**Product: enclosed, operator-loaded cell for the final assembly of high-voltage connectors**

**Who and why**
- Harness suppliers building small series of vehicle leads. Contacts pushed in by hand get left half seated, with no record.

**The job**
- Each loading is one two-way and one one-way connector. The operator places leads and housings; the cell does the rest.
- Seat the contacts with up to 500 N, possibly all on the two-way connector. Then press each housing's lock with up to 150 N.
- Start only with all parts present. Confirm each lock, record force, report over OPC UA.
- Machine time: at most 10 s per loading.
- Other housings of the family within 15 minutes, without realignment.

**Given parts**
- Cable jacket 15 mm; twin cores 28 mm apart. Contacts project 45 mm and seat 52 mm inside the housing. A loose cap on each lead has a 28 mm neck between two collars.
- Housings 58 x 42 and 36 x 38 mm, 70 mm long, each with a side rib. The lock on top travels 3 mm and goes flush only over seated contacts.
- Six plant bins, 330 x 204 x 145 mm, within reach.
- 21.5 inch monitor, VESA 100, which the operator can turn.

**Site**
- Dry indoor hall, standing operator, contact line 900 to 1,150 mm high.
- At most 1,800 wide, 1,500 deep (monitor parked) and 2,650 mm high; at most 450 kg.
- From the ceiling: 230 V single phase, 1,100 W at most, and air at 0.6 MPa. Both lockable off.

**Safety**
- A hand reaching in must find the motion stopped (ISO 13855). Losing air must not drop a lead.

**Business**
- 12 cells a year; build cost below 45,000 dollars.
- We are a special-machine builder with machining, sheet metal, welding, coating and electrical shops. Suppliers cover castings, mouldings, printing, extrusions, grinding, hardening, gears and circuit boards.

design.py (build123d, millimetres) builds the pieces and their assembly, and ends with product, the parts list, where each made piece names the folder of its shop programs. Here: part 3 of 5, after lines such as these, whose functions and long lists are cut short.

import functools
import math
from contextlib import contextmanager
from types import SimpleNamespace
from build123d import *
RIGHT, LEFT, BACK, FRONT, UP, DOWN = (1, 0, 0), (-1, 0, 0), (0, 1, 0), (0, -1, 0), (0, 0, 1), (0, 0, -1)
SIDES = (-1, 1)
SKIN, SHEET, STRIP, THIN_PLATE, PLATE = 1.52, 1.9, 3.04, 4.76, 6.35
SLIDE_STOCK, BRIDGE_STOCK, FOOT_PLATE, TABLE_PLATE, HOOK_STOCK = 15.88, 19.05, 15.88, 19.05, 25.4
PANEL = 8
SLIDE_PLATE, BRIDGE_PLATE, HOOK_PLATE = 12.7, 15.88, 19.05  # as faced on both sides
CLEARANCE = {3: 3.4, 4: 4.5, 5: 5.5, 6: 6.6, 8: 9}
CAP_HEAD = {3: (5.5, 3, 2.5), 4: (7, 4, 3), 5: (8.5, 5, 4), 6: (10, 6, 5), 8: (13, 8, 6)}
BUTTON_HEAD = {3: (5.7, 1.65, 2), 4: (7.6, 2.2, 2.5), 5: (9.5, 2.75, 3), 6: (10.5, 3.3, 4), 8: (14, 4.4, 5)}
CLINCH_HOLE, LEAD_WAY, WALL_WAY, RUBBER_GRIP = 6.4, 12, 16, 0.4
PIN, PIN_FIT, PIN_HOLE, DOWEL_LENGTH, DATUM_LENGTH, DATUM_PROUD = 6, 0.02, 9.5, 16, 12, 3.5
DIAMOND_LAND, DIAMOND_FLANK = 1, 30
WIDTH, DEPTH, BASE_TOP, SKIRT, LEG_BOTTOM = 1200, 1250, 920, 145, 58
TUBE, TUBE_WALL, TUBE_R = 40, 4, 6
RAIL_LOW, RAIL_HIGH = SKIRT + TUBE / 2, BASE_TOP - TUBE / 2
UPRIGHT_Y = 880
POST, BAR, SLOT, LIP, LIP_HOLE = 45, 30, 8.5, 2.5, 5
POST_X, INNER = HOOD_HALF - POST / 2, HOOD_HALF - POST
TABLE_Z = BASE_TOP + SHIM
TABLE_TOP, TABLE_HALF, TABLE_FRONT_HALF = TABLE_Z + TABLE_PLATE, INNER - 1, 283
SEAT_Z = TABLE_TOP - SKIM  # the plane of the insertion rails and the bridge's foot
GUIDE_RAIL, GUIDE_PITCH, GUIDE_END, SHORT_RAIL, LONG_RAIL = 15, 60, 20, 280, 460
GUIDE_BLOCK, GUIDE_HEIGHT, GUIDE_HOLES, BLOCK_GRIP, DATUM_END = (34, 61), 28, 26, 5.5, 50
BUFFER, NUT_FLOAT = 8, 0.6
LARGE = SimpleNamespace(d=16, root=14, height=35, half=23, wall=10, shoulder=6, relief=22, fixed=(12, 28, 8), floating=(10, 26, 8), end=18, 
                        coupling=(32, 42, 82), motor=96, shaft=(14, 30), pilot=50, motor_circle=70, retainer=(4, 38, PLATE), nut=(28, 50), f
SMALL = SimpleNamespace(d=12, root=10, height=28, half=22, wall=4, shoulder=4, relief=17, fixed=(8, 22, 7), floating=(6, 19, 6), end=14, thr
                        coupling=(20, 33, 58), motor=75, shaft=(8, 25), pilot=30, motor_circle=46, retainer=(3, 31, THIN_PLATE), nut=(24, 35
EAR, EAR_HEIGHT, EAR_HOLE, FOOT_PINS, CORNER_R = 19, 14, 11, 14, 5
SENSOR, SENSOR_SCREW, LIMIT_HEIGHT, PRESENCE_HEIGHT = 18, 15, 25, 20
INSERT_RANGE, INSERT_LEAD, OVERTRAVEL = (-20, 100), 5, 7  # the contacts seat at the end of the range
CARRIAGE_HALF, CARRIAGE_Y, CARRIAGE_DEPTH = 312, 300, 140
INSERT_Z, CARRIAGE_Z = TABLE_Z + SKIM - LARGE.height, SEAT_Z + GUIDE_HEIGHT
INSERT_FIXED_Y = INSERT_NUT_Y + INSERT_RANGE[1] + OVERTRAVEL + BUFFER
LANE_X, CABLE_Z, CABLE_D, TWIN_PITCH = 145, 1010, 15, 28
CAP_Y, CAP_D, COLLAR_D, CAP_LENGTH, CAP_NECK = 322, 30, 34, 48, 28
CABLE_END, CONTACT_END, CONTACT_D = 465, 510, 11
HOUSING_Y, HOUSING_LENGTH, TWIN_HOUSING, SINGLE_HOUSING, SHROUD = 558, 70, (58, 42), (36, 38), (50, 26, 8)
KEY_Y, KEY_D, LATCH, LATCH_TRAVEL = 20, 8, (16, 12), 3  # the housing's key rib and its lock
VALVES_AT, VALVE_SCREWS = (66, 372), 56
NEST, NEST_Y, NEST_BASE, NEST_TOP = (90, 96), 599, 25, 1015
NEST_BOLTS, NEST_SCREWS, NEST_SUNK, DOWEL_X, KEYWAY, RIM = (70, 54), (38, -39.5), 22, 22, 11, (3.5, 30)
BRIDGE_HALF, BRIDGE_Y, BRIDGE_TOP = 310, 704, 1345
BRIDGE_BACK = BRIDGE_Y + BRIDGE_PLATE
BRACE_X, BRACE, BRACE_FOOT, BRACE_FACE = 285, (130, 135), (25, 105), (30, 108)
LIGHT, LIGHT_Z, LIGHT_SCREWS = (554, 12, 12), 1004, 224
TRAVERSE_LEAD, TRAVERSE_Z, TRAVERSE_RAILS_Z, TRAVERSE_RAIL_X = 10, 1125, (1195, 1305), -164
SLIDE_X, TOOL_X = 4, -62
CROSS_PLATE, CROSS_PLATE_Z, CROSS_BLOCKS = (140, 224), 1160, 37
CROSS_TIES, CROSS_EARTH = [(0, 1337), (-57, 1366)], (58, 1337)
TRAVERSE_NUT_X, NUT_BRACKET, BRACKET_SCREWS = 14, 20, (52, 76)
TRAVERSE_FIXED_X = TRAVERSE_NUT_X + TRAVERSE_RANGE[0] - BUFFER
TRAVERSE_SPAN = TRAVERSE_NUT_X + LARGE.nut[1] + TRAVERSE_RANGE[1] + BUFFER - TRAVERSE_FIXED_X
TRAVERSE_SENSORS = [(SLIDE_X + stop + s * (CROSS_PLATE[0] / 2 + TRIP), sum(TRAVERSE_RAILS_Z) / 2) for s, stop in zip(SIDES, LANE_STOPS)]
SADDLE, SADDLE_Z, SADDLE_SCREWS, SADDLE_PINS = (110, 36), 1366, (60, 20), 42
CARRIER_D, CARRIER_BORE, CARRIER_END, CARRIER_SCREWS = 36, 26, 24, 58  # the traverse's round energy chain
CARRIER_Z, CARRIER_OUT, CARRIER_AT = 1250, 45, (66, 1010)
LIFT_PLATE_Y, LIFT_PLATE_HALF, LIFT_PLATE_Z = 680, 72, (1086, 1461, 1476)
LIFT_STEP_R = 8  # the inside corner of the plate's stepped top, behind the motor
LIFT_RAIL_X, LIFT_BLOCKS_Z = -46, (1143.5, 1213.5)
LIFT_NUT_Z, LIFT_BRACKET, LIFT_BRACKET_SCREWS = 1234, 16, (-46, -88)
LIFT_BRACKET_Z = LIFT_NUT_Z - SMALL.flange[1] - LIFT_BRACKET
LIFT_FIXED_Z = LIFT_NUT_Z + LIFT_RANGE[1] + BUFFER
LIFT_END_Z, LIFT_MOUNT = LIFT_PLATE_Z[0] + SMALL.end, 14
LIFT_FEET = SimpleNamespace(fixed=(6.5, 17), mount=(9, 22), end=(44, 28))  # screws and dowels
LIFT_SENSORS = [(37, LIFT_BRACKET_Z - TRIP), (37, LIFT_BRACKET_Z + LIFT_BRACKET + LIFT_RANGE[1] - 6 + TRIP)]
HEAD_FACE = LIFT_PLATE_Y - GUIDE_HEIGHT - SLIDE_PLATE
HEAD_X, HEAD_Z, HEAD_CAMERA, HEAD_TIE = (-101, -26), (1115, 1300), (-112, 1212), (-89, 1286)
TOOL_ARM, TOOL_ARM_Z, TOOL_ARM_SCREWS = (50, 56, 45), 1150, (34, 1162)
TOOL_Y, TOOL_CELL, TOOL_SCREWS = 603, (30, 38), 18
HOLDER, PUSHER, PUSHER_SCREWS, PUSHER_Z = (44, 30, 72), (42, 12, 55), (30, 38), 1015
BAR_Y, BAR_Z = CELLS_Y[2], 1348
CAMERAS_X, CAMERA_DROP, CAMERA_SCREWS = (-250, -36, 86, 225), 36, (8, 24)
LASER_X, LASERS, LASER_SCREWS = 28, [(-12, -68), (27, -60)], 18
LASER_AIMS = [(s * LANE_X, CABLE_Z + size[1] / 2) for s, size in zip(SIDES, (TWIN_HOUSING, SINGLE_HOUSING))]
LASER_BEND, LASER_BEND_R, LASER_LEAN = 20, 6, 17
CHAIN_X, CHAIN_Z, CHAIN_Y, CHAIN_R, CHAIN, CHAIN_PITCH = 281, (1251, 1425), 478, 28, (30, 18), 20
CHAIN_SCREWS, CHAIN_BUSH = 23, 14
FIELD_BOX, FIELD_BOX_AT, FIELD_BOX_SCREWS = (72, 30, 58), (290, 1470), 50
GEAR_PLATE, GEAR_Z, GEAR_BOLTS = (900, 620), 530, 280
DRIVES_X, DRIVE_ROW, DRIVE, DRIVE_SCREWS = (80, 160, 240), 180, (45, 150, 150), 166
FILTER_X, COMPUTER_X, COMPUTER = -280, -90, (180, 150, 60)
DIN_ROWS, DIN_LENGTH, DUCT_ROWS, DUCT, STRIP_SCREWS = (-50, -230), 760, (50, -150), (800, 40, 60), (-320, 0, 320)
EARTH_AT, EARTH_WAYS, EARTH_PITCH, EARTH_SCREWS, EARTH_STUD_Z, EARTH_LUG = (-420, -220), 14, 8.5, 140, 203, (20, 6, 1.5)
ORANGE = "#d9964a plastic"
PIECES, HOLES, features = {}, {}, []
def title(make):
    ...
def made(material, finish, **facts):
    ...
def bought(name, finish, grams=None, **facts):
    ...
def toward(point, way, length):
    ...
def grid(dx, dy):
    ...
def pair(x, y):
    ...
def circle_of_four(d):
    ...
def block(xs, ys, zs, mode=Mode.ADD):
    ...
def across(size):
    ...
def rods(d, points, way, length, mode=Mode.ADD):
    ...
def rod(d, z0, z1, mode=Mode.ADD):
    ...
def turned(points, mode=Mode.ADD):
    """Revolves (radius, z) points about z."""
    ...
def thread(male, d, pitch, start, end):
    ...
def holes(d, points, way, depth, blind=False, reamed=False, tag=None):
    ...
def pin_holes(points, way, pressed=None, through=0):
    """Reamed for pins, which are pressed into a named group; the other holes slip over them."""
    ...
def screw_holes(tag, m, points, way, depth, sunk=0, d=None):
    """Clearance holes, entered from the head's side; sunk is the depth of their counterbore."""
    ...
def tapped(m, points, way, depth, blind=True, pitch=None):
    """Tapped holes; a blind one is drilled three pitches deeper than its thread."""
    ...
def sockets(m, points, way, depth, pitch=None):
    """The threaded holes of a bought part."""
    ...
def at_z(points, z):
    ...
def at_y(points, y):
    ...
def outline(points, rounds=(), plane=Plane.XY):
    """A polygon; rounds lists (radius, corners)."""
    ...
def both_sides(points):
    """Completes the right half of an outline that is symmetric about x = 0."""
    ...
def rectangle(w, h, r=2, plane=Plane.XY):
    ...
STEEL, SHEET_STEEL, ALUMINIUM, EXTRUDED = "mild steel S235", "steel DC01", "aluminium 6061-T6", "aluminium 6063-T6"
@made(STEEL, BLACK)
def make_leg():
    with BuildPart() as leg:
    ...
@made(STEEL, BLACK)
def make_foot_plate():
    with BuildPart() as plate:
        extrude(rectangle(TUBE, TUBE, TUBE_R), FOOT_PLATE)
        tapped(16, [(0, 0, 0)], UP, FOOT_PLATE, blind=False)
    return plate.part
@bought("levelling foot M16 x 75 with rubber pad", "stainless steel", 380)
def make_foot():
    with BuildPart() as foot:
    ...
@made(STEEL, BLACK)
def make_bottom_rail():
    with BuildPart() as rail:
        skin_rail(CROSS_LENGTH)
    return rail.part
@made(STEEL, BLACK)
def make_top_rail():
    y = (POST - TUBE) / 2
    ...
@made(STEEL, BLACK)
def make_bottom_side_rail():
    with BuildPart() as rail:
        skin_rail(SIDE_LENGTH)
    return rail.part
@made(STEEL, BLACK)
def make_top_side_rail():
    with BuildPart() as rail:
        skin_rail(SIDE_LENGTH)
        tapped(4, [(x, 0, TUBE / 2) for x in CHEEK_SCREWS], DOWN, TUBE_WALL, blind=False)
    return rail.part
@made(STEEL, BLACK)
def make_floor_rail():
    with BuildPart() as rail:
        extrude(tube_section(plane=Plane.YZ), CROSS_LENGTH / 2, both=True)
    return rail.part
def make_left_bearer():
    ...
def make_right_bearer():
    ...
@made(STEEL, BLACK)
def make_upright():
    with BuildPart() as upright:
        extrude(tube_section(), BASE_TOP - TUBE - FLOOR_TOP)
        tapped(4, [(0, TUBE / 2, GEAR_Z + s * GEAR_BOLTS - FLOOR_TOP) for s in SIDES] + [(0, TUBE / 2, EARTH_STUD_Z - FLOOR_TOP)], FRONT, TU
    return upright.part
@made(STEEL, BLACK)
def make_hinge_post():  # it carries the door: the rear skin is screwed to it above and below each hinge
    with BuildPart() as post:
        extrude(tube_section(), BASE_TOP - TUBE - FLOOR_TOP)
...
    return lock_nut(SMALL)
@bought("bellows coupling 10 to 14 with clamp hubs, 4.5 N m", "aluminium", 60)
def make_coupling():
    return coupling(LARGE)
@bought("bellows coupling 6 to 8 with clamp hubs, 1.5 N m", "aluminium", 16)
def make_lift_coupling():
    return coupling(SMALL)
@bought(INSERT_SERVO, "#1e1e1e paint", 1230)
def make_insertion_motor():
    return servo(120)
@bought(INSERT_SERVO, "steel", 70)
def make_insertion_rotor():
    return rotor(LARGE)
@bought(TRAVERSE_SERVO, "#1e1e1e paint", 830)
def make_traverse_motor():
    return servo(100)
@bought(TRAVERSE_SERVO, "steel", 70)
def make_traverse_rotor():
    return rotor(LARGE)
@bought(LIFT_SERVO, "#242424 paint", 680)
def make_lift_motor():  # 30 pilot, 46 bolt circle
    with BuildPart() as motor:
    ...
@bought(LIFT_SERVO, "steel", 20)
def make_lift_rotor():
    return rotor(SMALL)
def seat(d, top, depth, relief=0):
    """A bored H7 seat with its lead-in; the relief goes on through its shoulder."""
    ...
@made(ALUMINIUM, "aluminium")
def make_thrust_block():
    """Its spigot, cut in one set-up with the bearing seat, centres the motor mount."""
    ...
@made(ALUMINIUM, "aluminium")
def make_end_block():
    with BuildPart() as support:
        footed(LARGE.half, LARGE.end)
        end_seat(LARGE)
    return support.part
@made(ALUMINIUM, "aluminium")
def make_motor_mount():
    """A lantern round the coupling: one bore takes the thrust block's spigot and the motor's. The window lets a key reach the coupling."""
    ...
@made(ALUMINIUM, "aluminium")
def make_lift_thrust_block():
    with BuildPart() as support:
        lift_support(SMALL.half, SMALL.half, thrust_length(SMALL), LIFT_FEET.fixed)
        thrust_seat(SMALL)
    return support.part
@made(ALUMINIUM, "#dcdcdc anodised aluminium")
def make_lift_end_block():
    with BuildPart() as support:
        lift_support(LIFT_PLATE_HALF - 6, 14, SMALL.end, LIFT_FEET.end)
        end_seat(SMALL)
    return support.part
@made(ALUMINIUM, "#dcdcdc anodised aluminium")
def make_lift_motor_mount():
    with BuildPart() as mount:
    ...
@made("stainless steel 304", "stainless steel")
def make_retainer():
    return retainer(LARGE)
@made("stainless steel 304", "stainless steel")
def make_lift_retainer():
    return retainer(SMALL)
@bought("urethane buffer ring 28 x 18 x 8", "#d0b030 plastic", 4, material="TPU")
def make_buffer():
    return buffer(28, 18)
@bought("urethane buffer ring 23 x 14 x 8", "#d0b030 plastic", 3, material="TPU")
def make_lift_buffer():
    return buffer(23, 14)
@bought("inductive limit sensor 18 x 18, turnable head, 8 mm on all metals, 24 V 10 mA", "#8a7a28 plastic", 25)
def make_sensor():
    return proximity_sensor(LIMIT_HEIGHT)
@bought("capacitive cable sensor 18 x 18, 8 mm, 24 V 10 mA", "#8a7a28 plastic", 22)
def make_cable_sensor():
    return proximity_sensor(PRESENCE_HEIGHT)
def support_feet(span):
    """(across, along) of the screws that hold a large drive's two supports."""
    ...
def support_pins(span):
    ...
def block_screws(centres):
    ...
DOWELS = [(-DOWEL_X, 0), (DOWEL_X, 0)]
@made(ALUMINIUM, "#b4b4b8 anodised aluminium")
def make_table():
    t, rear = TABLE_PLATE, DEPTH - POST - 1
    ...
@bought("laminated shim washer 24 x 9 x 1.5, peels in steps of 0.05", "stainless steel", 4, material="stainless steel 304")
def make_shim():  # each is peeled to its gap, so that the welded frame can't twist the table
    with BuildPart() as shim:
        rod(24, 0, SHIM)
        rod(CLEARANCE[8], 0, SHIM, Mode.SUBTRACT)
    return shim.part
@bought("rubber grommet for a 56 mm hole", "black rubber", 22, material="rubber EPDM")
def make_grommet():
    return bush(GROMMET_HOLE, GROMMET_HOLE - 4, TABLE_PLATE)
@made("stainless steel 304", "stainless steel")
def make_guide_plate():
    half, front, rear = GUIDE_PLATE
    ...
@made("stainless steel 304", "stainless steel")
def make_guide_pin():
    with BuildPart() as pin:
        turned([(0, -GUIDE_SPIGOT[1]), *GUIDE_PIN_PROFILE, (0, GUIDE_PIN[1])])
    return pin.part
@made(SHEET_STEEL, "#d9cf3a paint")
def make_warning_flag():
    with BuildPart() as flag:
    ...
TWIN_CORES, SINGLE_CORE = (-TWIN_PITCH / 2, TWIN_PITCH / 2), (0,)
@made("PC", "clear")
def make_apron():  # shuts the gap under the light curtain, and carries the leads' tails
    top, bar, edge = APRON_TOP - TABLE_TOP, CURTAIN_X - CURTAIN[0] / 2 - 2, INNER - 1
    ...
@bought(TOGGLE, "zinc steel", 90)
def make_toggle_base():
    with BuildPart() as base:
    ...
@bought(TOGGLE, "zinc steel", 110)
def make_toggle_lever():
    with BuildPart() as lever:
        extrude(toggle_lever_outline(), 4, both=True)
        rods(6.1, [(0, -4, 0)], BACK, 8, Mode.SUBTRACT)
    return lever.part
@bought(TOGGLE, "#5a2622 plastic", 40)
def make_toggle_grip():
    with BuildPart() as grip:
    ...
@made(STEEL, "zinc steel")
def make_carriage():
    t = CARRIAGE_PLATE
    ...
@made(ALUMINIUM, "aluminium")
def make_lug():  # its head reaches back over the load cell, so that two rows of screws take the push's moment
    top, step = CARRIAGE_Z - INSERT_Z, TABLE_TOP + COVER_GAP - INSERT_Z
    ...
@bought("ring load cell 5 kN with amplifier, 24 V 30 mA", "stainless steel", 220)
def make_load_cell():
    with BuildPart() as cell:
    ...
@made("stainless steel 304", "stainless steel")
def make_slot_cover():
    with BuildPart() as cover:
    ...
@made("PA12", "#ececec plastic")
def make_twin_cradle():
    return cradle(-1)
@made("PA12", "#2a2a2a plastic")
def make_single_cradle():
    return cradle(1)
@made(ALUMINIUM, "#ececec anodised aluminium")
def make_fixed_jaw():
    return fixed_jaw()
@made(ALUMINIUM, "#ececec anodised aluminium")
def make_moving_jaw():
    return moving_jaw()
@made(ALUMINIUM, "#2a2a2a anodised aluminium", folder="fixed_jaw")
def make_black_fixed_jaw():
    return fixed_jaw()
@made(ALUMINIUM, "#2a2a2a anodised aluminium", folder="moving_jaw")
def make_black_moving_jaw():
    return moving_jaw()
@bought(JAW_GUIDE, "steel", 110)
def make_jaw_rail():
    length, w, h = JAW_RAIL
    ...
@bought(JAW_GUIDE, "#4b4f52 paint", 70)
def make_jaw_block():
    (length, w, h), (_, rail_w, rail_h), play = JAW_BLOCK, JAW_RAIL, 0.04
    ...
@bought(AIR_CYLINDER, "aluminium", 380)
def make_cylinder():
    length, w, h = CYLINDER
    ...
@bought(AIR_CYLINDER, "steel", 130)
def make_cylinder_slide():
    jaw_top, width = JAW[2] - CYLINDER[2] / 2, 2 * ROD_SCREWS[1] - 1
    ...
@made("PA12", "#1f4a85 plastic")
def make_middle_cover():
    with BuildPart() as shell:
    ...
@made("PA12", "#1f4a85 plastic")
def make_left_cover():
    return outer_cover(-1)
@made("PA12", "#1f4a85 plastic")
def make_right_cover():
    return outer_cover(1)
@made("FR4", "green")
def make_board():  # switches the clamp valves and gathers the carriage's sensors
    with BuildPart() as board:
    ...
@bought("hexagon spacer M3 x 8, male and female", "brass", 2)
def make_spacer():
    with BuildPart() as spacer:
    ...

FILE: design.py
@bought("manifold with two 5/2 solenoid valves, 24 V 1 W each", "#deded6 plastic", 160)
def make_valves():
    with BuildPart() as manifold:
        block(across(30), across(VALVE_SCREWS + 10), (0, 12))
        for s in SIDES:
            block((s, 13 * s), across(VALVE_SCREWS - 12), (12, 42))
        screw_holes("carriage", 4, [(0, s * VALVE_SCREWS / 2, 12) for s in SIDES], DOWN, 12)
    return manifold.part


@made(ALUMINIUM, "#3c3c3c anodised aluminium")
def make_nest_base():  # the seat of every nest: two 8 m6 pins and two M6
    with BuildPart() as base:
        extrude(rectangle(*NEST, 3), NEST_BASE)
        screw_holes("table", 6, at_z(grid(*NEST_BOLTS), NEST_BASE), DOWN, NEST_BASE, 6.5)
        holes(7.98, at_z(DOWELS, NEST_BASE), DOWN, NEST_BASE, reamed=True)
        tapped(6, [(s * NEST_SCREWS[0], NEST_SCREWS[1], NEST_BASE) for s in SIDES], DOWN, 15)
    return base.part


NEST_Z = TABLE_TOP + NEST_BASE


def nest_sizes(housing):
    """The pocket's width, ends and floor, and the floor of the notch for the leads."""
    axis, front = CABLE_Z - NEST_Z, HOUSING_Y - NEST_Y
    return housing[0] + 0.3, (front - 0.3, front + HOUSING_LENGTH), axis - housing[1] / 2, axis - CABLE_D / 2 - 3


def keyway(housing):
    """It takes the housing's rib, so that a housing goes in one way round only."""
    return housing[0] / 2, HOUSING_Y + KEY_Y - NEST_Y


def nest(housing):
    width, (front, rear), floor, notch = nest_sizes(housing)
    top = NEST_TOP - NEST_Z
    with BuildPart() as part:
        extrude(rectangle(*NEST, 3), top)
        extrude(Pos(0, (front + rear) / 2, floor) * rectangle(width, rear - front, CORNER_R), top, mode=Mode.SUBTRACT)
        extrude(Pos(0, (front + rear) / 2, top - RIM[0]) * rectangle(width, rear - front, CORNER_R), RIM[0], taper=-RIM[1], mode=Mode.SUBTRACT)
        rods(KEYWAY, [(*keyway(housing), floor)], UP, top, Mode.SUBTRACT)
        block(across(housing[0] - 10), (-NEST[1] / 2, 0), (notch, top), Mode.SUBTRACT)
        screw_holes("base", 6, [(s * NEST_SCREWS[0], NEST_SCREWS[1], top) for s in SIDES], DOWN, top, NEST_SUNK, d=10)
        holes(8.1, at_z(DOWELS, 0), UP, 14, blind=True)
        tapped(8, [(0, NEST[1] / 2, CABLE_Z - NEST_Z - 8)], FRONT, NEST[1] / 2 - rear, blind=False, pitch=1)
    return part.part


@made("acetal (POM)", "#3a3a3a plastic")
def make_twin_nest():
    return nest(TWIN_HOUSING)


@made("acetal (POM)", "#3a3a3a plastic")
def make_single_nest():
    return nest(SINGLE_HOUSING)


@bought("optical presence sensor M8 x 1, 24 V 15 mA", "nickel", 12)
def make_nest_sensor():
    with BuildPart() as sensor:
        rod(8, -18, 12)
        with BuildSketch():
            RegularPolygon(6.5, 6, major_radius=False)
        extrude(amount=4)
        thread(True, 8, 1, (0, 0, 0), (0, 0, -18))
    return sensor.part


def housing(size, cores):
    """A funnel leads each contact into its cavity, to the shoulder on which it seats."""
    (w, h), r, cavity = size, (CABLE_D + 1) / 2, (CONTACT_D + 1) / 2
    shoulder, latch = CONTACT_END + INSERT_RANGE[1] - HOUSING_Y, Pos(0, TOOL_Y - HOUSING_Y, h / 2)
    way = [(0, 0), (r + 1.5, 0), (r, 3), (r, 9), (cavity, 13), (cavity, shoulder), (3.5, shoulder), (3.5, HOUSING_LENGTH), (0, HOUSING_LENGTH)]
    with BuildPart() as shell:
        extrude(Pos(0, HOUSING_LENGTH / 2) * rectangle(w, HOUSING_LENGTH, 6), h / 2, both=True)
        rods(KEY_D, [(w / 2, KEY_Y, -h / 2)], UP, h)
        for x in cores:
            revolve(Pos(x, 0) * outline(way), Axis((x, 0, 0), BACK), mode=Mode.SUBTRACT)
        with Locations(latch):
            block(across(LATCH[0] + 0.2), across(LATCH[1] + 0.2), (-1.5, 0), Mode.SUBTRACT)
            block(across(LATCH[0] + 4.2), across(LATCH[1] + 0.2), (-4.5 - LATCH_TRAVEL, -1.5), Mode.SUBTRACT)
        if len(cores) > 1:
            with BuildSketch(Plane.XY.offset(h / 2)), Locations((0, KEY_Y)):
                SlotOverall(*SHROUD[:2])
                SlotOverall(SHROUD[0] - 10, SHROUD[1] - 10, mode=Mode.SUBTRACT)
            extrude(amount=SHROUD[2])
    return shell.part


def housing_lock():  # it comes in the housing, proud on a detent; pressed flush, it locks the contacts
    with BuildPart() as lock:
        block(across(LATCH[0]), across(LATCH[1]), (-1.5, LATCH_TRAVEL))
        block(across(LATCH[0] + 4), across(LATCH[1]), (-4.5, -1.5))
    return lock.part


TWO_WAY, ONE_WAY = (ways + "-way high-voltage connector housing" for ways in ("two", "one"))


@bought(TWO_WAY, ORANGE, 60, prop=True)
def make_twin_housing():
    return housing(TWIN_HOUSING, TWIN_CORES)


@bought(TWO_WAY, ORANGE, 2, prop=True)
def make_twin_lock():
    return housing_lock()


@bought(ONE_WAY, ORANGE, 40, prop=True)
def make_single_housing():
    return housing(SINGLE_HOUSING, SINGLE_CORE)


@bought(ONE_WAY, ORANGE, 2, prop=True)
def make_single_lock():
    return housing_lock()


def prepared_cable(cores, start):
    with BuildPart() as cable:
        neck = CAP_NECK / 2
        for d, y0, y1 in ((COLLAR_D, -CAP_LENGTH / 2, -neck), (CAP_D, -neck, neck), (COLLAR_D, neck, CAP_LENGTH / 2)):
            with BuildSketch(Plane.XZ.offset(-y0)):
                SlotCenterToCenter(TWIN_PITCH, d) if len(cores) > 1 else Circle(d / 2)
            extrude(amount=y0 - y1)
        rods(CABLE_D, [(x, start - CAP_Y, 0) for x in cores], BACK, CABLE_END - start)
        rods(CONTACT_D, [(x, CABLE_END - CAP_Y, 0) for x in cores], BACK, CONTACT_END - CABLE_END)
        chamfer(cable.edges().group_by(Axis.Y)[-1], 1)
    return cable.part


@bought("twin high-voltage lead with cap and crimped contacts", ORANGE, 560, prop=True)
def make_twin_lead():
    return prepared_cable(TWIN_CORES, -215)


@bought("single high-voltage lead with cap and crimped contact", ORANGE, 260, prop=True)
def make_single_lead():
    return prepared_cable(SINGLE_CORE, -160)


# ---------------------------------------------------------------- bridge, traverse and lift
# The upright plates lie on their backs: x to the right, y up, z toward the operator.

@made(ALUMINIUM, "#8c8c90 anodised aluminium")
def make_bridge():
    t = BRIDGE_PLATE
    local = lambda points, z: at_z(shifted(points, (0, -SEAT_Z)), z)
    with BuildPart() as bridge:
        extrude(Pos(0, (BRIDGE_TOP - SEAT_Z) / 2) * rectangle(2 * BRIDGE_HALF, BRIDGE_TOP - SEAT_Z, 2), t)
        screw_holes("braces", 8, [(s * BRACE_X, z, t) for s in SIDES for z in BRACE_FACE], DOWN, t, 8.5)
        rails = [(TRAVERSE_RAIL_X + x, z) for x in rail_holes(LONG_RAIL) for z in TRAVERSE_RAILS_Z]
        tapped(4, local(rails + [(x, z + SENSOR_SCREW) for x, z in TRAVERSE_SENSORS], 0), UP, 11)
        tapped(6, local([(TRAVERSE_FIXED_X - u, TRAVERSE_Z + z) for z, u in support_feet(TRAVERSE_SPAN)], 0), UP, t, blind=False)
        braces = pair(BRACE_X, SEAT_Z + sum(BRACE_FACE) / 2)
        pin_holes(local([(TRAVERSE_FIXED_X - u, TRAVERSE_Z + z) for z, u in support_pins(TRAVERSE_SPAN)] + braces, 0), UP, "supports")
        pin_holes(local([(TRAVERSE_RAIL_X + x, TRAVERSE_RAILS_Z[1] + z) for z, x in datum_pins(LONG_RAIL)], 0), UP, "datum")
        screw_holes("light", 4, local([(s * LIGHT_SCREWS, LIGHT_Z) for s in SIDES], 0), UP, t)
        holes(10, local([(0, LIGHT_Z)], 0), UP, t)
    return bridge.part

@made(ALUMINIUM, "aluminium")
def make_brace():
    (reach, rise), t = BRACE, TABLE_PLATE
    with BuildPart() as brace:
        extrude(outline([(0, 0), (reach, 0), (reach, 36), (34, rise), (0, rise)], [(4, [2, 3])]), t)
        tapped(8, [(y, 0, t / 2) for y in BRACE_FOOT], BACK, 18.5)
        tapped(8, [(0, z, t / 2) for z in BRACE_FACE], RIGHT, 15)
        pin_holes([(sum(BRACE_FOOT) / 2, 0, t / 2)], BACK)
        pin_holes([(0, sum(BRACE_FACE) / 2, t / 2)], RIGHT)
    return brace.part


@bought("LED bar light 554 mm, white, 24 V 8 W", "#d8d4c8 plastic", 190)
def make_bar_light():
    with BuildPart() as light:
        extrude(rectangle(LIGHT[0], LIGHT[2]), LIGHT[1])
        rod(8, -BRIDGE_PLATE - 6, 0)  # its plug
        sockets(4, [(s * LIGHT_SCREWS, 0, 0) for s in SIDES], UP, 10)
    return light.part


CROSS_FACE = BRIDGE_BACK + GUIDE_HEIGHT
CROSS_BACK = CROSS_FACE + HOOK_PLATE
CROSS_CENTRES = [(s * CROSS_BLOCKS, z) for s in SIDES for z in TRAVERSE_RAILS_Z]
BRACKET_X = TRAVERSE_NUT_X + LARGE.flange[1] + NUT_BRACKET / 2


@made(ALUMINIUM, "aluminium")
def make_cross_plate():
    t = HOOK_PLATE
    local = lambda points, z=0: at_z(shifted(points, (0, -CROSS_PLATE_Z)), z)
    with BuildPart() as plate:
        extrude(Pos(0, CROSS_PLATE[1] / 2) * rectangle(*CROSS_PLATE, 4), t)
        screw_holes("blocks", 4, local(block_screws(CROSS_CENTRES)), UP, t, t - BLOCK_GRIP)
        screw_holes("saddle", 6, local(shifted(grid(*SADDLE_SCREWS), (0, SADDLE_Z))), UP, t, 11)
        pin_holes(local(pair(SADDLE_PINS, SADDLE_Z), t), DOWN)
        tapped(5, local([(BRACKET_X - SLIDE_X, TRAVERSE_Z + z) for z in BRACKET_SCREWS]), UP, 13)
        tapped(6, local(CROSS_TIES + pair(CARRIER_SCREWS / 2, CARRIER_Z)), UP, 12)
        tapped(4, local([CROSS_EARTH]), UP, 10)
    return plate.part


CARRIER = "round energy chain 36, radius 50: "


@bought(CARRIER + "end bracket with strain relief, on a stand-off", "#1a1a1a plastic", 70, material="PA6-GF30")
def make_carrier_bracket():
    half = CARRIER_D / 2 + 3
    with BuildPart() as bracket:
        extrude(rectangle(CARRIER_SCREWS + 14, CARRIER_END, 3), 8)
        block(across(2 * half), across(CARRIER_END), (8, CARRIER_OUT))
        rods(2 * half, [(0, -CARRIER_END / 2, CARRIER_OUT)], BACK, CARRIER_END)
        rods(CARRIER_BORE, [(0, -CARRIER_END / 2, CARRIER_OUT)], BACK, CARRIER_END, Mode.SUBTRACT)
        screw_holes("foot", 6, at_z(pair(CARRIER_SCREWS / 2, 0), 8), DOWN, 8)
    return bracket.part


@bought(CARRIER + "wall flange with strain relief", "#1a1a1a plastic", 55, material="PA6-GF30")
def make_carrier_flange():
    with BuildPart() as flange:
        extrude(rectangle(CARRIER_SCREWS + 14, CARRIER_D + 10, 6), 8)
        rod(CARRIER_D + 6, 8, CARRIER_END)
        rod(CARRIER_BORE + 4, -TABLE_PLATE - 2, 0)
        rod(CARRIER_BORE, -TABLE_PLATE - 2, CARRIER_END, Mode.SUBTRACT)
        screw_holes("foot", 6, at_z(pair(CARRIER_SCREWS / 2, 0), 8), DOWN, 8)
    return flange.part


@made(ALUMINIUM, "aluminium")
def make_nut_bracket():  # the nut floats in its bore, and is screwed tight where the spindle centres it
    face, half = GUIDE_HEIGHT + HOOK_PLATE - LARGE.height, 26
    with BuildPart() as bracket:
        tail = BRACKET_SCREWS[1] + 12
        extrude(outline([(-half, -half), (half, -half), (half, face), (tail, face), (tail, half), (-half, half)], [(CORNER_R, [0, 1, 2, 5])]), NUT_BRACKET)
        seat(LARGE.nut[0] + NUT_FLOAT, NUT_BRACKET, NUT_BRACKET)
        tapped(5, at_z(circle_of_four(LARGE.nut_screws[1]), NUT_BRACKET), DOWN, 13)
        screw_holes("plate", 5, [(x, half, NUT_BRACKET / 2) for x in BRACKET_SCREWS], FRONT, half - face)
    return bracket.part


SADDLE_DEPTH = CROSS_FACE - LIFT_PLATE_Y - HOOK_PLATE


@made(ALUMINIUM, "aluminium")
def make_saddle():
    with BuildPart() as saddle:
        extrude(rectangle(*SADDLE, 3, Plane.XZ), SADDLE_DEPTH)
        screw_holes(None, 6, at_y(grid(*SADDLE_SCREWS), 0), FRONT, SADDLE_DEPTH)
        pin_holes(at_y(pair(SADDLE_PINS, 0), 0), FRONT, "rear")
        pin_holes(at_y(pair(SADDLE_PINS, 0), -SADDLE_DEPTH), BACK, "front")
    return saddle.part


@made(ALUMINIUM, "#1f4a85 anodised aluminium")
def make_lift_plate():
    t, half, (bottom, right, left) = HOOK_PLATE, LIFT_PLATE_HALF, LIFT_PLATE_Z
    local = lambda points, z: at_z(shifted(points, (0, -bottom)), z)
    rail = (LIFT_RAIL_X - SLIDE_X, LIFT_END_Z)
    supports = (("thrust", LIFT_FEET.fixed, LIFT_FIXED_Z + thrust_length(SMALL) / 2), ("mount", LIFT_FEET.mount, LIFT_FIXED_Z + SMALL.motor - LIFT_MOUNT / 2), ("end", LIFT_FEET.end, bottom + SMALL.end / 2))
    with BuildPart() as plate:
        extrude(outline(shifted([(-half, bottom), (half, bottom), (half, right), (0, right), (0, left), (-half, left)], (0, -bottom)), [(2, [0, 1, 2, 4, 5]), (LIFT_STEP_R, [3])]), t)
        for tag, (screws, pins), z in supports:
            screw_holes(tag, 5, local(pair(screws, z), 0), UP, t, 8)
            pin_holes(local(pair(pins, z), t), DOWN, "supports")
        pin_holes(local(shifted(datum_pins(SHORT_RAIL), rail), t), DOWN, "datum")
        tapped(6, local(shifted(grid(*SADDLE_SCREWS), (0, SADDLE_Z)), 0), UP, t, blind=False)
        pin_holes(local(pair(SADDLE_PINS, SADDLE_Z), 0), UP)
        small = shifted([(0, z) for z in rail_holes(SHORT_RAIL)], rail) + [(x + SENSOR_SCREW - SLIDE_X, z) for x, z in LIFT_SENSORS]
        tapped(4, local(small, t), DOWN, 12)
    return plate.part


@made(ALUMINIUM, "aluminium")
def make_head_plate():
    t, (left, right), (bottom, top), (camera_x, camera_z) = SLIDE_PLATE, HEAD_X, HEAD_Z, HEAD_CAMERA
    local = lambda points: shifted(points, (-TOOL_X, -bottom))
    ear = [(left, camera_z + 2), (camera_x - 14, camera_z + 2), (camera_x - 14, camera_z - 36), (left, camera_z - 36)]
    with BuildPart() as plate:
        extrude(outline(local([(left, bottom), (right, bottom), (right, top), (left, top), *ear]), [(3, range(8))]), t)
        extrude(Pos(-8, top - bottom - 30) * rectangle(14, 34, 6), t, mode=Mode.SUBTRACT)
        screw_holes("blocks", 4, at_z(local(block_screws([(LIFT_RAIL_X, z) for z in LIFT_BLOCKS_Z])), t), DOWN, t, t - BLOCK_GRIP)
        arm = [(TOOL_X + s * TOOL_ARM_SCREWS[0] / 2, TOOL_ARM_SCREWS[1]) for s in SIDES]
        tapped(5, at_z(local(arm), t), DOWN, t, blind=False)
        tapped(6, at_z(local([(x, LIFT_BRACKET_Z + LIFT_BRACKET / 2) for x in LIFT_BRACKET_SCREWS] + [HEAD_TIE]), t), DOWN, t, blind=False)
        screw_holes("camera", 3, at_z(local([(camera_x, camera_z - z) for z in CAMERA_SCREWS]), 0), UP, t)
    return plate.part


@made(ALUMINIUM, "aluminium")
def make_lift_bracket():
    face, half = GUIDE_HEIGHT + SLIDE_PLATE - SMALL.height, SMALL.half
    front, tail = face + 16, SLIDE_X - LIFT_BRACKET_SCREWS[1] + 8
    with BuildPart() as bracket:
        extrude(outline([(-half, -half), (half, -half), (half, face), (tail, face), (tail, front), (-half, front)], [(CORNER_R, [0, 1, 2, 5])]), LIFT_BRACKET)
        seat(SMALL.nut[0] + NUT_FLOAT, LIFT_BRACKET, LIFT_BRACKET)
        tapped(4, at_z(circle_of_four(SMALL.nut_screws[1]), LIFT_BRACKET), DOWN, 10)
        screw_holes("plate", 6, [(SLIDE_X - x, front, LIFT_BRACKET / 2) for x in LIFT_BRACKET_SCREWS], FRONT, front - face)
    return bracket.part


@made(ALUMINIUM, "#77777a anodised aluminium")
def make_tool_arm():
    w, reach, h = TOOL_ARM
    with BuildPart() as arm:
        extrude(outline([(-w / 2, 0), (-w / 2, -reach), (w / 2, -reach), (w / 2, 0)], [(2, [1, 2])]), h)
        screw_holes("cell", 4, [(0, TOOL_Y - HEAD_FACE + y, h) for y in across(TOOL_SCREWS)], DOWN, h, 22)
        screw_holes("plate", 5, [(s * TOOL_ARM_SCREWS[0] / 2, -reach, TOOL_ARM_SCREWS[1] - TOOL_ARM_Z) for s in SIDES], BACK, reach, 20)
    return arm.part


@bought("load cell 2 kN with amplifier, 24 V 30 mA", "#161616 paint", 110)
def make_tool_cell():
    d, h = TOOL_CELL
    with BuildPart() as cell:
        turned([(0, 0), (d / 2, 0), (d / 2, 12), (d / 2 - 2, 14), (d / 2 - 2, h - 14), (d / 2, h - 12), (d / 2, h), (0, h)])
        sockets(4, [(0, y, 0) for y in across(TOOL_SCREWS)], UP, 10)
        sockets(4, [(0, y, h) for y in across(TOOL_SCREWS)], DOWN, 10)
    return cell.part


HOLDER_Z = TOOL_ARM_Z - TOOL_CELL[1] - HOLDER[2]
REBATE = PUSHER_Z + PUSHER[2] - HOLDER_Z


@made(ALUMINIUM, "#3a3a3a anodised aluminium")
def make_tool_holder():
    """The rebate sets the pusher on the load cell's axis, and its shoulder takes the press."""
    w, t, h = HOLDER
    with BuildPart() as holder:
        extrude(Pos(0, 0, h / 2) * rectangle(w, h, 3, Plane.XZ), t / 2, both=True)
        block(across(w), (-t / 2, PLATE / 2), (0, REBATE), Mode.SUBTRACT)
        for y, z in zip(across(TOOL_SCREWS), (REBATE, 0)):
            screw_holes("cell", 4, [(0, y, z)], UP, h - z, 44 - z)
        tapped(4, at_y(pair(PUSHER_SCREWS[0] / 2, PUSHER_Z + PUSHER_SCREWS[1] - HOLDER_Z), PLATE / 2), BACK, (t - PLATE) / 2, blind=False)
    return holder.part


@made("tool steel O1", "blackened steel")
def make_pusher():
    w, tip, h = PUSHER
    with BuildPart() as blade:
        extrude(outline(both_sides([(tip / 2, 0), (tip / 2, 8), (w / 2, 22), (w / 2, h)]), [(2, range(8))]), PLATE)
        screw_holes("holder", 4, [(s * PUSHER_SCREWS[0] / 2, PUSHER_SCREWS[1], PLATE) for s in SIDES], DOWN, PLATE)
    return blade.part


# ---------------------------------------------------------------- camera bar

@made(EXTRUDED, "#dedede anodised aluminium")
def make_camera_bar():
    with BuildPart() as bar:
        profile(BAR, CROSS_BEAM)
    return bar.part


@bought("GigE camera 29 x 29, 24 V or PoE, 3 W, with 6 mm C-mount lens", "#161616 paint", 150)
def make_camera():
    with BuildPart() as camera:
        block(across(29), (-42, 0), (0, 29))
        for d, y, length in ((24, -42, 6), (30, -48, 26), (28, -74, 12)):
            rods(d, [(0, y, 14.5)], FRONT, length)
        rods(22, [(0, -84, 14.5)], FRONT, 2, Mode.SUBTRACT)
        sockets(3, [(0, -y, 0) for y in CAMERA_SCREWS], UP, 6)
    return camera.part


@made(ALUMINIUM, "#d4d4d4 anodised aluminium")
def make_camera_plate():
    with BuildPart() as plate:
        extrude(Pos(0, -27) * rectangle(38, 84, 4), THIN_PLATE)
        screw_holes("bar", 6, [(0, 0, THIN_PLATE)], DOWN, THIN_PLATE)
        screw_holes("camera", 3, [(0, -CAMERA_DROP - y, 0) for y in CAMERA_SCREWS], UP, THIN_PLATE)
    return plate.part


LASER_FLANGE = Pos(0, -LASER_BEND, -LASER_BEND_R) * Rot(LASER_LEAN, 0, 0) * Pos(0, LASER_BEND, LASER_BEND_R)


def laser_place(k):
    """The sensors sit behind the plate's leaning flange. Each reads the height of one housing's lock, which goes flush only over seated contacts."""
    (x, y), (aim_x, aim_z) = LASERS[k], LASER_AIMS[k]
    at = LASER_FLANGE * Pos(x, y)
    reach = (BAR_Z + at.position.Y - aim_z) / math.cos(math.radians(LASER_LEAN))
    tilt = round(math.degrees(math.atan2(LASER_X + x - aim_x, reach)))
    return at * Rot(0, 0, -tilt) * Rot(0, 180, 0)


@made("aluminium 5052-H32", "#d4d4d4 anodised aluminium")
def make_laser_plate():
    screws = [tuple((laser_place(k) * Pos(0, y, -THIN_PLATE)).position) for k in range(len(LASERS)) for y in across(LASER_SCREWS)]
    left, right = -38, 36
    with BuildPart() as plate:
        extrude(outline([(left, BAR / 2), (left, -LASER_BEND), (right, -LASER_BEND), (right, BAR / 2)], [(4, [0, 3])]), THIN_PLATE)
        revolve(plate.faces().sort_by(Axis.Y)[0], Axis((0, -LASER_BEND, -LASER_BEND_R), RIGHT), LASER_LEAN)
        extrude(LASER_FLANGE * outline([(left, -LASER_BEND), (-22, -96), (14, -96), (right, -74), (right, -LASER_BEND)], [(4, [1, 2, 3])]), THIN_PLATE)
        screw_holes("bar", 6, [(s * 18, 0, THIN_PLATE) for s in SIDES], DOWN, THIN_PLATE)
        screw_holes("lasers", 3, screws, tuple(Vector(DOWN).rotate(Axis.X, LASER_LEAN)), THIN_PLATE)
    return plate.part


@bought("laser distance sensor, 400 mm, class 2, 24 V 1 W", "#2a2020 plastic", 45)
def make_laser():
    with BuildPart() as sensor:
        extrude(rectangle(25, 44, 2), 20)
        block(across(16), (-22, -21), (4, 16), Mode.SUBTRACT)
        sockets(3, [(0, s * LASER_SCREWS / 2, 0) for s in SIDES], UP, 6)
    return sensor.part


@made(ALUMINIUM, "#858585 anodised aluminium")
def make_chain_plate():
    local = lambda points: shifted(points, (-CHAIN_X, -BAR_Z))
    edge, low, high = INNER - 2, CHAIN_Z[0] - 24, FIELD_BOX_AT[1] + 30
    with BuildPart() as plate:
        extrude(outline(local([(170, 1333), (262, 1333), (262, low), (300, low), (edge, 1333), (edge, high), (252, high), (252, 1425), (170, 1363)]), [(4, range(9))]), THIN_PLATE)
        extrude(Pos(*local([FIELD_BOX_AT])[0]) * rectangle(32, 48, 4), THIN_PLATE, mode=Mode.SUBTRACT)
        screw_holes("bar", 6, [(-80, 0, 0), (20, 0, 0)], UP, THIN_PLATE)
        screw_holes("chain", 4, at_z(local([(CHAIN_X + x, z) for x in across(CHAIN_SCREWS) for z in CHAIN_Z]), 0), UP, THIN_PLATE)
        holes(CHAIN_BUSH, at_z(local([(CHAIN_X, z) for z in CHAIN_Z]), 0), UP, THIN_PLATE)
        screw_holes("box", 4, at_z(local([(FIELD_BOX_AT[0] + s * FIELD_BOX_SCREWS / 2, FIELD_BOX_AT[1]) for s in SIDES]), 0), UP, THIN_PLATE)
    return plate.part


@bought("cable chain 30 x 18, radius 28, with end brackets and cable bushes", "#1a1a1a plastic", 110, material="PA6-GF30")
def make_chain():
    (w, h), reach, half = CHAIN, BAR_Y + BAR / 2 - CHAIN_Y, (CHAIN_Z[1] - CHAIN_Z[0]) / 2
    with BuildPart() as chain:
        with BuildLine(Plane.YZ) as run:
            FilletPolyline((-half, 0), (-half, reach), (half, reach), (half, 0), radius=CHAIN_R)
        with BuildSketch(Plane.YZ):
            RectangleRounded(2 * half + h, 2 * reach + h, CHAIN_R + h / 2)
            RectangleRounded(2 * half - h, 2 * reach - h, CHAIN_R - h / 2, mode=Mode.SUBTRACT)
            Rectangle(4 * half, 2 * reach, align=(Align.CENTER, Align.MAX), mode=Mode.SUBTRACT)
        extrude(amount=w / 2, both=True)
        path = run.wire()
        count = round(path.length / CHAIN_PITCH)
        links = [Plane(path @ (k / count), x_dir=RIGHT, z_dir=path % (k / count)).location for k in range(1, count)]
        with Locations(*links):
            Box(w - 6, h + 6, CHAIN_PITCH - 7, mode=Mode.SUBTRACT)
            Box(w - 6, h - 5, CHAIN_PITCH + 4, mode=Mode.SUBTRACT)
        sockets(4, at_z(grid(CHAIN_SCREWS, 2 * half), 0), UP, 8)
        rods(CHAIN_BUSH - 0.3, [(0, k * half, 0) for k in SIDES], DOWN, THIN_PLATE + 2)
        rods(CHAIN_BUSH - 2.5, [(0, k * half, 12) for k in SIDES], DOWN, THIN_PLATE + 14, Mode.SUBTRACT)
    return chain.part


BOX_SOCKETS = [(x, z) for x in (-7, 7) for z in (-18, -6, 6, 18)]


@bought("field box with sixteen ports and network switch, 24 V 4 W", "#3c4040 plastic", 210)
def make_field_box():
    w, t, h = FIELD_BOX
    with BuildPart() as box:
        extrude(rectangle(w, h, 5), t)
        rods(12, [(x, y, t) for x in (-26, -9, 9, 26) for y in (-13, 13)], UP, 8)
        rods(9, at_z(BOX_SOCKETS, 0), DOWN, 8)
        sockets(4, [(s * FIELD_BOX_SCREWS / 2, 0, 0) for s in SIDES], UP, 9)
    return box.part


# ---------------------------------------------------------------- control gear

@made(ALUMINIUM, "aluminium")
def make_gear_plate():
    t = PLATE
    with BuildPart() as plate:
        extrude(rectangle(*GEAR_PLATE, 6), t)
        screw_holes("uprights", 4, at_z(grid(2 * POST_X, 2 * GEAR_BOLTS), t), DOWN, t, d=5.5)
        units = [(x, DRIVE_ROW + s * DRIVE_SCREWS / 2) for x in (*DRIVES_X, FILTER_X, COMPUTER_X) for s in SIDES]
        tapped(4, at_z(units + [(x, y) for x in STRIP_SCREWS for y in DIN_ROWS + DUCT_ROWS] + [(EARTH_AT[0], EARTH_AT[1] + y) for y in across(EARTH_SCREWS)], t), DOWN, t, blind=False)
    return plate.part


def wall_unit(w, h, depth):
    """A case on a back plate with a screw above and below."""
    block(across(w), across(DRIVE_SCREWS + 14), (0, 2))
    block(across(w), across(h), (2, depth))
    screw_holes("plate", 4, [(0, s * DRIVE_SCREWS / 2, 2) for s in SIDES], DOWN, 2)


@bought("servo drive 230 V 400 W, 8.4 A peak, with safe stop 1, safe torque off, 24 V control supply and brake output", "#303236 plastic", 900)
def make_servo_drive():
    w, h, depth = DRIVE
    with BuildPart() as drive:
        wall_unit(w, h, depth)
        for x, y, length in ((-11, -35, 60), (11, -50, 22), (11, -15, 30), (11, 30, 34)):
            block((x - 7, x + 7), (y - length / 2, y + length / 2), (depth, depth + 10))
        with Locations((w / 2, 0, 40)), GridLocations(0, 12, 1, 11):
            Box(12, 6, 60, mode=Mode.SUBTRACT)
    return drive.part


@bought("mains filter 230 V 16 A", "zinc steel", 600)
def make_mains_filter():
    with BuildPart() as case:
        wall_unit(60, 130, 55)
    return case.part


@bought("fanless vision computer 24 V 45 W", "#55585c paint", 2200)
def make_computer():
    w, h, depth = COMPUTER
    with BuildPart() as computer:
        wall_unit(w, h, depth)
        with Locations((0, 0, depth)), GridLocations(12, 0, 14, 1):
            Box(7, h, 20, mode=Mode.SUBTRACT)
    return computer.part


@bought("top-hat rail 35 x 7.5, 760 long", "zinc steel", 250, material="galvanised steel DX51D")
def make_din_rail():  # EN 60715
    with BuildPart() as rail:
        extrude(outline(both_sides([(13.5, 0), (13.5, 6.5), (17.5, 6.5), (17.5, 7.5), (12.5, 7.5), (12.5, 1)]), plane=Plane.YZ), DIN_LENGTH / 2, both=True)
        screw_holes("plate", 4, [(x, 0, 1) for x in STRIP_SCREWS], DOWN, 1)
    return rail.part


@bought("slotted wiring duct 40 x 60, 800 long", "#9a9c9a plastic", 380, material="PVC")
def make_duct():
    length, w, h = DUCT
    with BuildPart() as duct:
        block(across(length), across(w), (0, h))
        block(across(length), across(w - 4), (2, h), Mode.SUBTRACT)
        with Locations((0, 0, h)), GridLocations(40, 0, length // 40 - 1, 1):
            Box(14, w, 2 * h - 24, mode=Mode.SUBTRACT)
        screw_holes("plate", 4, [(x, 0, 2) for x in STRIP_SCREWS], DOWN, 2)
    return duct.part


def din_device(w, h, depth, ways):
    """A device that clips on an EN 60715 rail, with a row of terminals above and below."""
    with BuildPart() as device:
        block(across(w), across(h), (3, depth - 20))
        block(across(w), across(h / 2), (depth - 20, depth))
        block(across(w), across(30), (0, 6.5), Mode.SUBTRACT)
        block(across(w), across(35), (6.5, 7.5), Mode.SUBTRACT)
        with Locations((0, 0, depth - 20)), GridLocations(w / ways, 0.75 * h, ways, 2):
            Box(5.2, 7, 8, mode=Mode.SUBTRACT)
    return device.part


@bought("circuit breaker 230 V 16 A with 30 mA type F residual-current trip, two poles, with rail clip", "#e4e4e0 plastic", 240)
def make_breaker():
    return din_device(36, 86, 76, 2)


@bought("contactor 230 V 12 A, coil 24 V 4 W, mirror contact, with rail clip", "#3a3c40 plastic", 330)
def make_contactor():
    return din_device(45, 76, 86, 4)


@bought("power supply 230 V to 24 V 10 A 240 W, with rail clip", "aluminium", 900)
def make_power_supply():
    return din_device(62, 124, 122, 4)


@bought("safety relay 24 V 3 W, two channels, monitored reset, instant and delayed contacts, with rail clip", "#e3bd22 plastic", 180)
def make_safety_relay():
    return din_device(22.5, 100, 114, 3)


@bought("motion controller 24 V 15 W with OPC UA server and I/O, with rail clip", "#4a4e54 plastic", 750)
def make_controller():
    return din_device(190, 110, 90, 16)


@bought("network switch, eight PoE ports, 24 V 10 W, with rail clip", "#2f4a5c plastic", 300)
def make_network_switch():
    return din_device(46, 110, 96, 3)


@bought("block of 20 fused terminals 2.5 mm2, 24 A, with rail clip", "#8d9090 plastic", 260)
def make_terminals():
    return din_device(124, 64, 56, 20)


@bought("earth bar, fourteen ways", "brass", 150)
def make_earth_bar():
    with BuildPart() as bar:
        block(across(12), across(EARTH_SCREWS + 14), (0, 2))
        block(across(12), across(EARTH_WAYS * EARTH_PITCH + 4), (2, 12))
        screw_holes("plate", 4, [(0, y, 2) for y in across(EARTH_SCREWS)], DOWN, 2)
    return bar.part


# ---------------------------------------------------------------- standard parts

@functools.cache
def make_screw(standard):
    m, length = map(int, standard.split(" M")[1].split("x"))
    cap = standard.startswith("ISO4762")
    d, h, key = (CAP_HEAD if cap else BUTTON_HEAD)[m]
    lead = min(0.12 * m, 0.6)
    crown = [(d / 2, 0.9 * h), (d / 2 - 0.09 * h, h)] if cap else [(d / 2, 0.15 * h), (0.45 * d, 0.4 * h), (0.2 * d + 0.4, h)]
    with BuildPart() as screw:
        turned([(0, -length), (m / 2 - lead, -length), (m / 2, lead - length), (m / 2, 0), (d / 2, 0), *crown, (0, h)])
        with BuildSketch(Plane.XY.offset(h)):
            RegularPolygon(key / 2, 6, major_radius=False)
        extrude(amount=-0.55 * h, mode=Mode.SUBTRACT)
    return screw.part


def hexagon_nut(m, flats, h):
    with BuildPart() as nut:
        with BuildSketch():
            RegularPolygon(flats / 2, 6, major_radius=False)
            Circle(m / 2, mode=Mode.SUBTRACT)
        extrude(amount=h)
    return nut.part


@bought("ISO4035 M16", "zinc steel")
def make_foot_nut():
    return hexagon_nut(16, 24, 8)


@bought("ISO4032 M6", "zinc steel")
def make_gusset_nut():
    return hexagon_nut(6, 10, 5.2)


@bought("ISO4032 M4", "zinc steel")
def make_earth_nut():
    return hexagon_nut(4, 7, 3.2)


@bought("ring terminal M4 for 6 mm2 earth wire, with serrated lock washer", "tin", 2, material="copper")
def make_earth_lug():
    length, barrel, t = EARTH_LUG
    with BuildPart() as lug:
        rod(9.5, 0, t)
        block((0, length / 2 + 2), across(barrel), (0, t))
        rods(barrel, [(length / 2, 0, barrel / 2)], RIGHT, length / 2)
        rod(4.3, 0, t, Mode.SUBTRACT)
    return lug.part


def bush(hole, bore, length):
    r = (hole + RUBBER_GRIP) / 2
    with BuildPart() as ring:
        turned([(bore / 2, -length), (r, -length), (r, 0), (r + 2, 0), (r + 2, 1.5), (bore / 2, 2)])
    return ring.part


@bought("rubber grommet for a 12 mm hole", "black rubber", 0.5, material="rubber EPDM")
def make_feed_grommet():
    return bush(LEAD_WAY, 8, SKIN + 1)


@bought("rubber grommet for a 16 mm hole", "black rubber", 0.8, material="rubber EPDM")
def make_wall_grommet():
    return bush(WALL_WAY, 10, SKIN)


@bought("rubber strain-relief grommet for a 14 mm hole, with sleeve", "#c8c8c8 rubber", 2.5, material="rubber EPDM")
def make_pane_grommet():
    with BuildPart() as ring:
        add(bush(14, 6.4, PANEL))
        turned([(3.2, -PANEL), (5.5, -PANEL), (4.5, -PANEL - 16), (3.2, -PANEL - 16)])
    return ring.part


@bought("compression sleeve 10 x 6.6 x 29, knurled", "zinc steel", 6)
def make_sleeve():
    with BuildPart() as sleeve:
        rod(10.08, 0, NEST_TOP - NEST_Z - NEST_SUNK)
        rod(CLEARANCE[6], 0, NEST_TOP - NEST_Z - NEST_SUNK, Mode.SUBTRACT)
    return sleeve.part


@bought("CLINCH M5", "zinc steel")
def make_clinch_nut():
    with BuildPart() as nut:
        turned([(2.5, -0.9), (CLINCH_HOLE / 2, -0.9), (CLINCH_HOLE / 2, 0), (4.35, 0), (4.35, 2), (2.5, 2)])
    return nut.part


@bought("hammer-head T-slot nut M6 for 8 mm slots", "zinc steel", 3)
def make_slot_nut():
    with BuildPart() as nut:
        turned([(0, 2), (4, 2), (4, 0), (7.8, 0), (7.8, -2), (6, -4), (0, -4)])
        block(across(16), across(8.1), (-4, 2), Mode.INTERSECT)
        sockets(6, [(0, 0, 2)], DOWN, 6)
    return nut.part


def parallel_pin(d, length):
    with BuildPart() as pin:
        rod(d, 0, length)
        chamfer(pin.edges().filter_by(GeomType.CIRCLE), d / 10)
    return pin.part


def diamond_pin(d, length, head):
    """Its head is relieved to two lands on y, so that it takes up the error in the distance to its round partner on x."""
    slope = math.tan(math.radians(DIAMOND_FLANK))
    tip = (d + DIAMOND_LAND / slope) / 2
    with BuildPart() as pin:
        rod(d - PIN_FIT, 0, head)  # g6, against the shank's m6
        chamfer(pin.edges().sort_by(Axis.Z)[0], d / 10)
        extrude(outline([(0, -tip), (tip * slope, 0), (0, tip), (-tip * slope, 0)]), head, mode=Mode.INTERSECT)
        rod(d, head, length)
        chamfer(pin.edges().sort_by(Axis.Z)[-1], d / 10)
    return pin.part


@bought("ISO2338 8x50", "steel")
def make_dowel():
    return parallel_pin(8, 50)


@bought("diamond locating pin 8 x 50, shank m6, head g6", "steel", 17)
def make_nest_diamond_pin():
    return diamond_pin(8, 50, 13)


@bought(f"diamond locating pin {PIN} x {DOWEL_LENGTH}, shank m6, head g6", "steel", 3)
def make_diamond_pin():
    return diamond_pin(PIN, DOWEL_LENGTH, DOWEL_LENGTH / 2)


@bought(f"ISO2338 {PIN}x{DOWEL_LENGTH}", "steel")
def make_axis_dowel():
    return parallel_pin(PIN, DOWEL_LENGTH)


@bought(f"ISO2338 {PIN}x{DATUM_LENGTH}", "steel")
def make_datum_pin():
    return parallel_pin(PIN, DATUM_LENGTH)


# ---------------------------------------------------------------- putting it together

PLACES, BODIES, JOINS, STEPS = {}, {"frame": []}, [], [[]]


def enter(name, at, body):
    PLACES.setdefault(name, []).append(at)
    copy = f"{name}-{len(PLACES[name])}"
    BODIES.setdefault(body, []).append(copy)
    return copy


def step(copies, way, travel, **more):
    STEPS[-1].append({"put": copies, "from": [round(v, 6) for v in way], "travel": travel, **more})


def unit(parts, way=UP, travel=80):
    """Puts several parts on at once; each is (make, place, body)."""
    copies = []
    for make, at, body in parts:
        make()
        copies.append(enter(title(make), at, body))
    step(copies, way, travel)
    return copies


def put(make, at, way=UP, travel=80, body="frame", **screws):
    """Puts one piece on, then the screws named for its groups of holes."""
    copy, = unit([(make, at, body)], way, travel)
    screw_down(make, at, body, **screws)
    return copy


def turn_of(at, way):
    return tuple((at * Pos(*way)).position - at.position)

def seats(make, at, tag):
    """For each hole of a group: where the screw's head bears, its way, and where it leaves the piece."""
    make()
    spot = lambda h, depth: tuple((at * Pos(*toward(h["at"], h["way"], depth))).position)
    return [(spot(h, h["sunk"]), turn_of(at, h["way"]), spot(h, h["depth"])) for h in HOLES[title(make)] if h["tag"] == tag]


def against(way):
    return tuple(-v for v in way)


def drive_screws(standard, points, way, body="frame", sunk=0):
    name = ("Cap screw " if standard.startswith("ISO4762") else "Button screw ") + standard.split()[1]
    PIECES[name] = {"bought": standard, "finish": "zinc steel"}
    step([enter(name, Plane(p, z_dir=against(way)).location, body) for p in points], against(way), int(standard.split("x")[1]) + sunk + 4)


def screw_down(make, at, body="frame", **screws):
    for tag, standard in screws.items():
        found = seats(make, at, tag)
        drive_screws(standard, [head for head, _, _ in found], found[0][1], body, max(h["sunk"] for h in HOLES[title(make)] if h["tag"] == tag))


def slot_nuts(found, along, body="frame"):
    """Each nut drops through the slot and is turned a quarter under its lips."""
    make_slot_nut()
    for _, way, face in found:
        point = toward(face, way, LIP)
        copy = enter(title(make_slot_nut), Plane(point, x_dir=Vector(along).cross(Vector(way)), z_dir=against(way)).location, body)
        step([copy], against(way), 12, turn={"at": list(point), "axis": list(way), "angle": 90})


def put_on_slot(make, at, tag, standard, along, way, body="frame", travel=40):
    slot_nuts(seats(make, at, tag), along, body)
    return put(make, at, way, travel, body, **{tag: standard})


def join(kind, copy, *others):
    JOINS.extend([copy, other, kind] for other in others)


@contextmanager
def aside(name, way=UP, travel=80):
    """What is put on inside is built aside, and then goes on as one."""
    STEPS.append([])
    yield
    steps = STEPS.pop()
    STEPS[-1].append({"group": name, "steps": steps})
    step(["@" + name], way, travel)


def facing(way, origin):
    """An upright place: z looks along way, and y is up."""
    return Plane(origin, x_dir=Vector(UP).cross(Vector(way)), z_dir=way).location


def outward(side):
    return (side, 0, 0)


def cap(size):
    return "ISO4762 " + size


def button(size):
    return "ISO7380 " + size


CORNERS = [(-1, 0, 0), (1, 0, 90), (1, 1, 180), (-1, 1, 270)]  # side, front (0) or rear (1), turn
TOP_RAILS = [Pos(0, TUBE / 2, RAIL_HIGH), Pos(0, DEPTH - TUBE / 2, RAIL_HIGH) * Rot(0, 0, 180)]
BEARERS = {-1: (make_left_bearer, Pos(-POST_X, DEPTH / 2, RAIL_HIGH)), 1: (make_right_bearer, Pos(POST_X, DEPTH / 2, RAIL_HIGH))}
TABLE_AT, CARRIAGE_AT = Pos(0, 0, TABLE_Z), Pos(0, CARRIAGE_Y, CARRIAGE_Z)
INSERT_AXIS = Plane((0, INSERT_FIXED_Y, INSERT_Z), x_dir=RIGHT, z_dir=BACK).location
TRAVERSE_AXIS = Plane((TRAVERSE_FIXED_X, BRIDGE_BACK + LARGE.height, TRAVERSE_Z), x_dir=UP, z_dir=LEFT).location
LIFT_AXIS = Plane((SLIDE_X, LIFT_PLATE_Y - SMALL.height, LIFT_FIXED_Z), x_dir=LEFT, z_dir=UP).location
GEAR_AT = facing(BACK, (0, UPRIGHT_Y + TUBE / 2, GEAR_Z))
LANES = {-1: "left", 1: "right"}
ENDS = {}


def earth_stud(point, out, toward_wire, body="frame"):
    """A ring terminal under a screw of its own, on a masked spot."""
    put(make_earth_lug, Plane(point, x_dir=toward_wire, z_dir=out).location, out, 20, body)
    drive_screws(button("M4x8"), [toward(point, out, EARTH_LUG[2])], against(out), body)


def earth_bolt(make, at, toward_wire, body="frame"):
    """A sheet's earth: a screw through it, a ring terminal on the masked spot behind, and a nut."""
    (_, way, face), = seats(make, at, "earth")
    screw_down(make, at, body, earth=button("M4x10"))
    put(make_earth_lug, Plane(face, x_dir=toward_wire, z_dir=way).location, way, 15, body)
    put(make_earth_nut, Plane(toward(face, way, EARTH_LUG[2]), z_dir=way).location, way, 15, body)


def press_into(holder, make, at, tag, part, body="frame"):
    """Presses a clinch nut or a grommet into each hole of a group."""
    found = seats(make, at, tag)
    join("press", holder, *unit([(part, Plane(p, z_dir=against(way)).location, body) for p, way, _ in found], against(found[0][1]), 12))


def press_pins(holder, make, at, *tags, body="frame"):
    """They go in pairs: two datum pins, or a dowel and a diamond pin with its lands square to the line between them."""
    for tag in tags:
        pins, proud = ((make_datum_pin, make_datum_pin), DATUM_PROUD) if tag == "datum" else ((make_axis_dowel, make_diamond_pin), DOWEL_LENGTH / 2)
        found = seats(make, at, tag)
        way = found[0][1]
        tips = [Vector(toward(p, way, -proud)) for p, _, _ in found]
        parts = [(pin, Plane(tip, x_dir=b - a, z_dir=way).location, body) for a, b in zip(tips[::2], tips[1::2]) for pin, tip in zip(pins, (a, b))]
        join("press", holder, *unit(parts, against(way), 14))
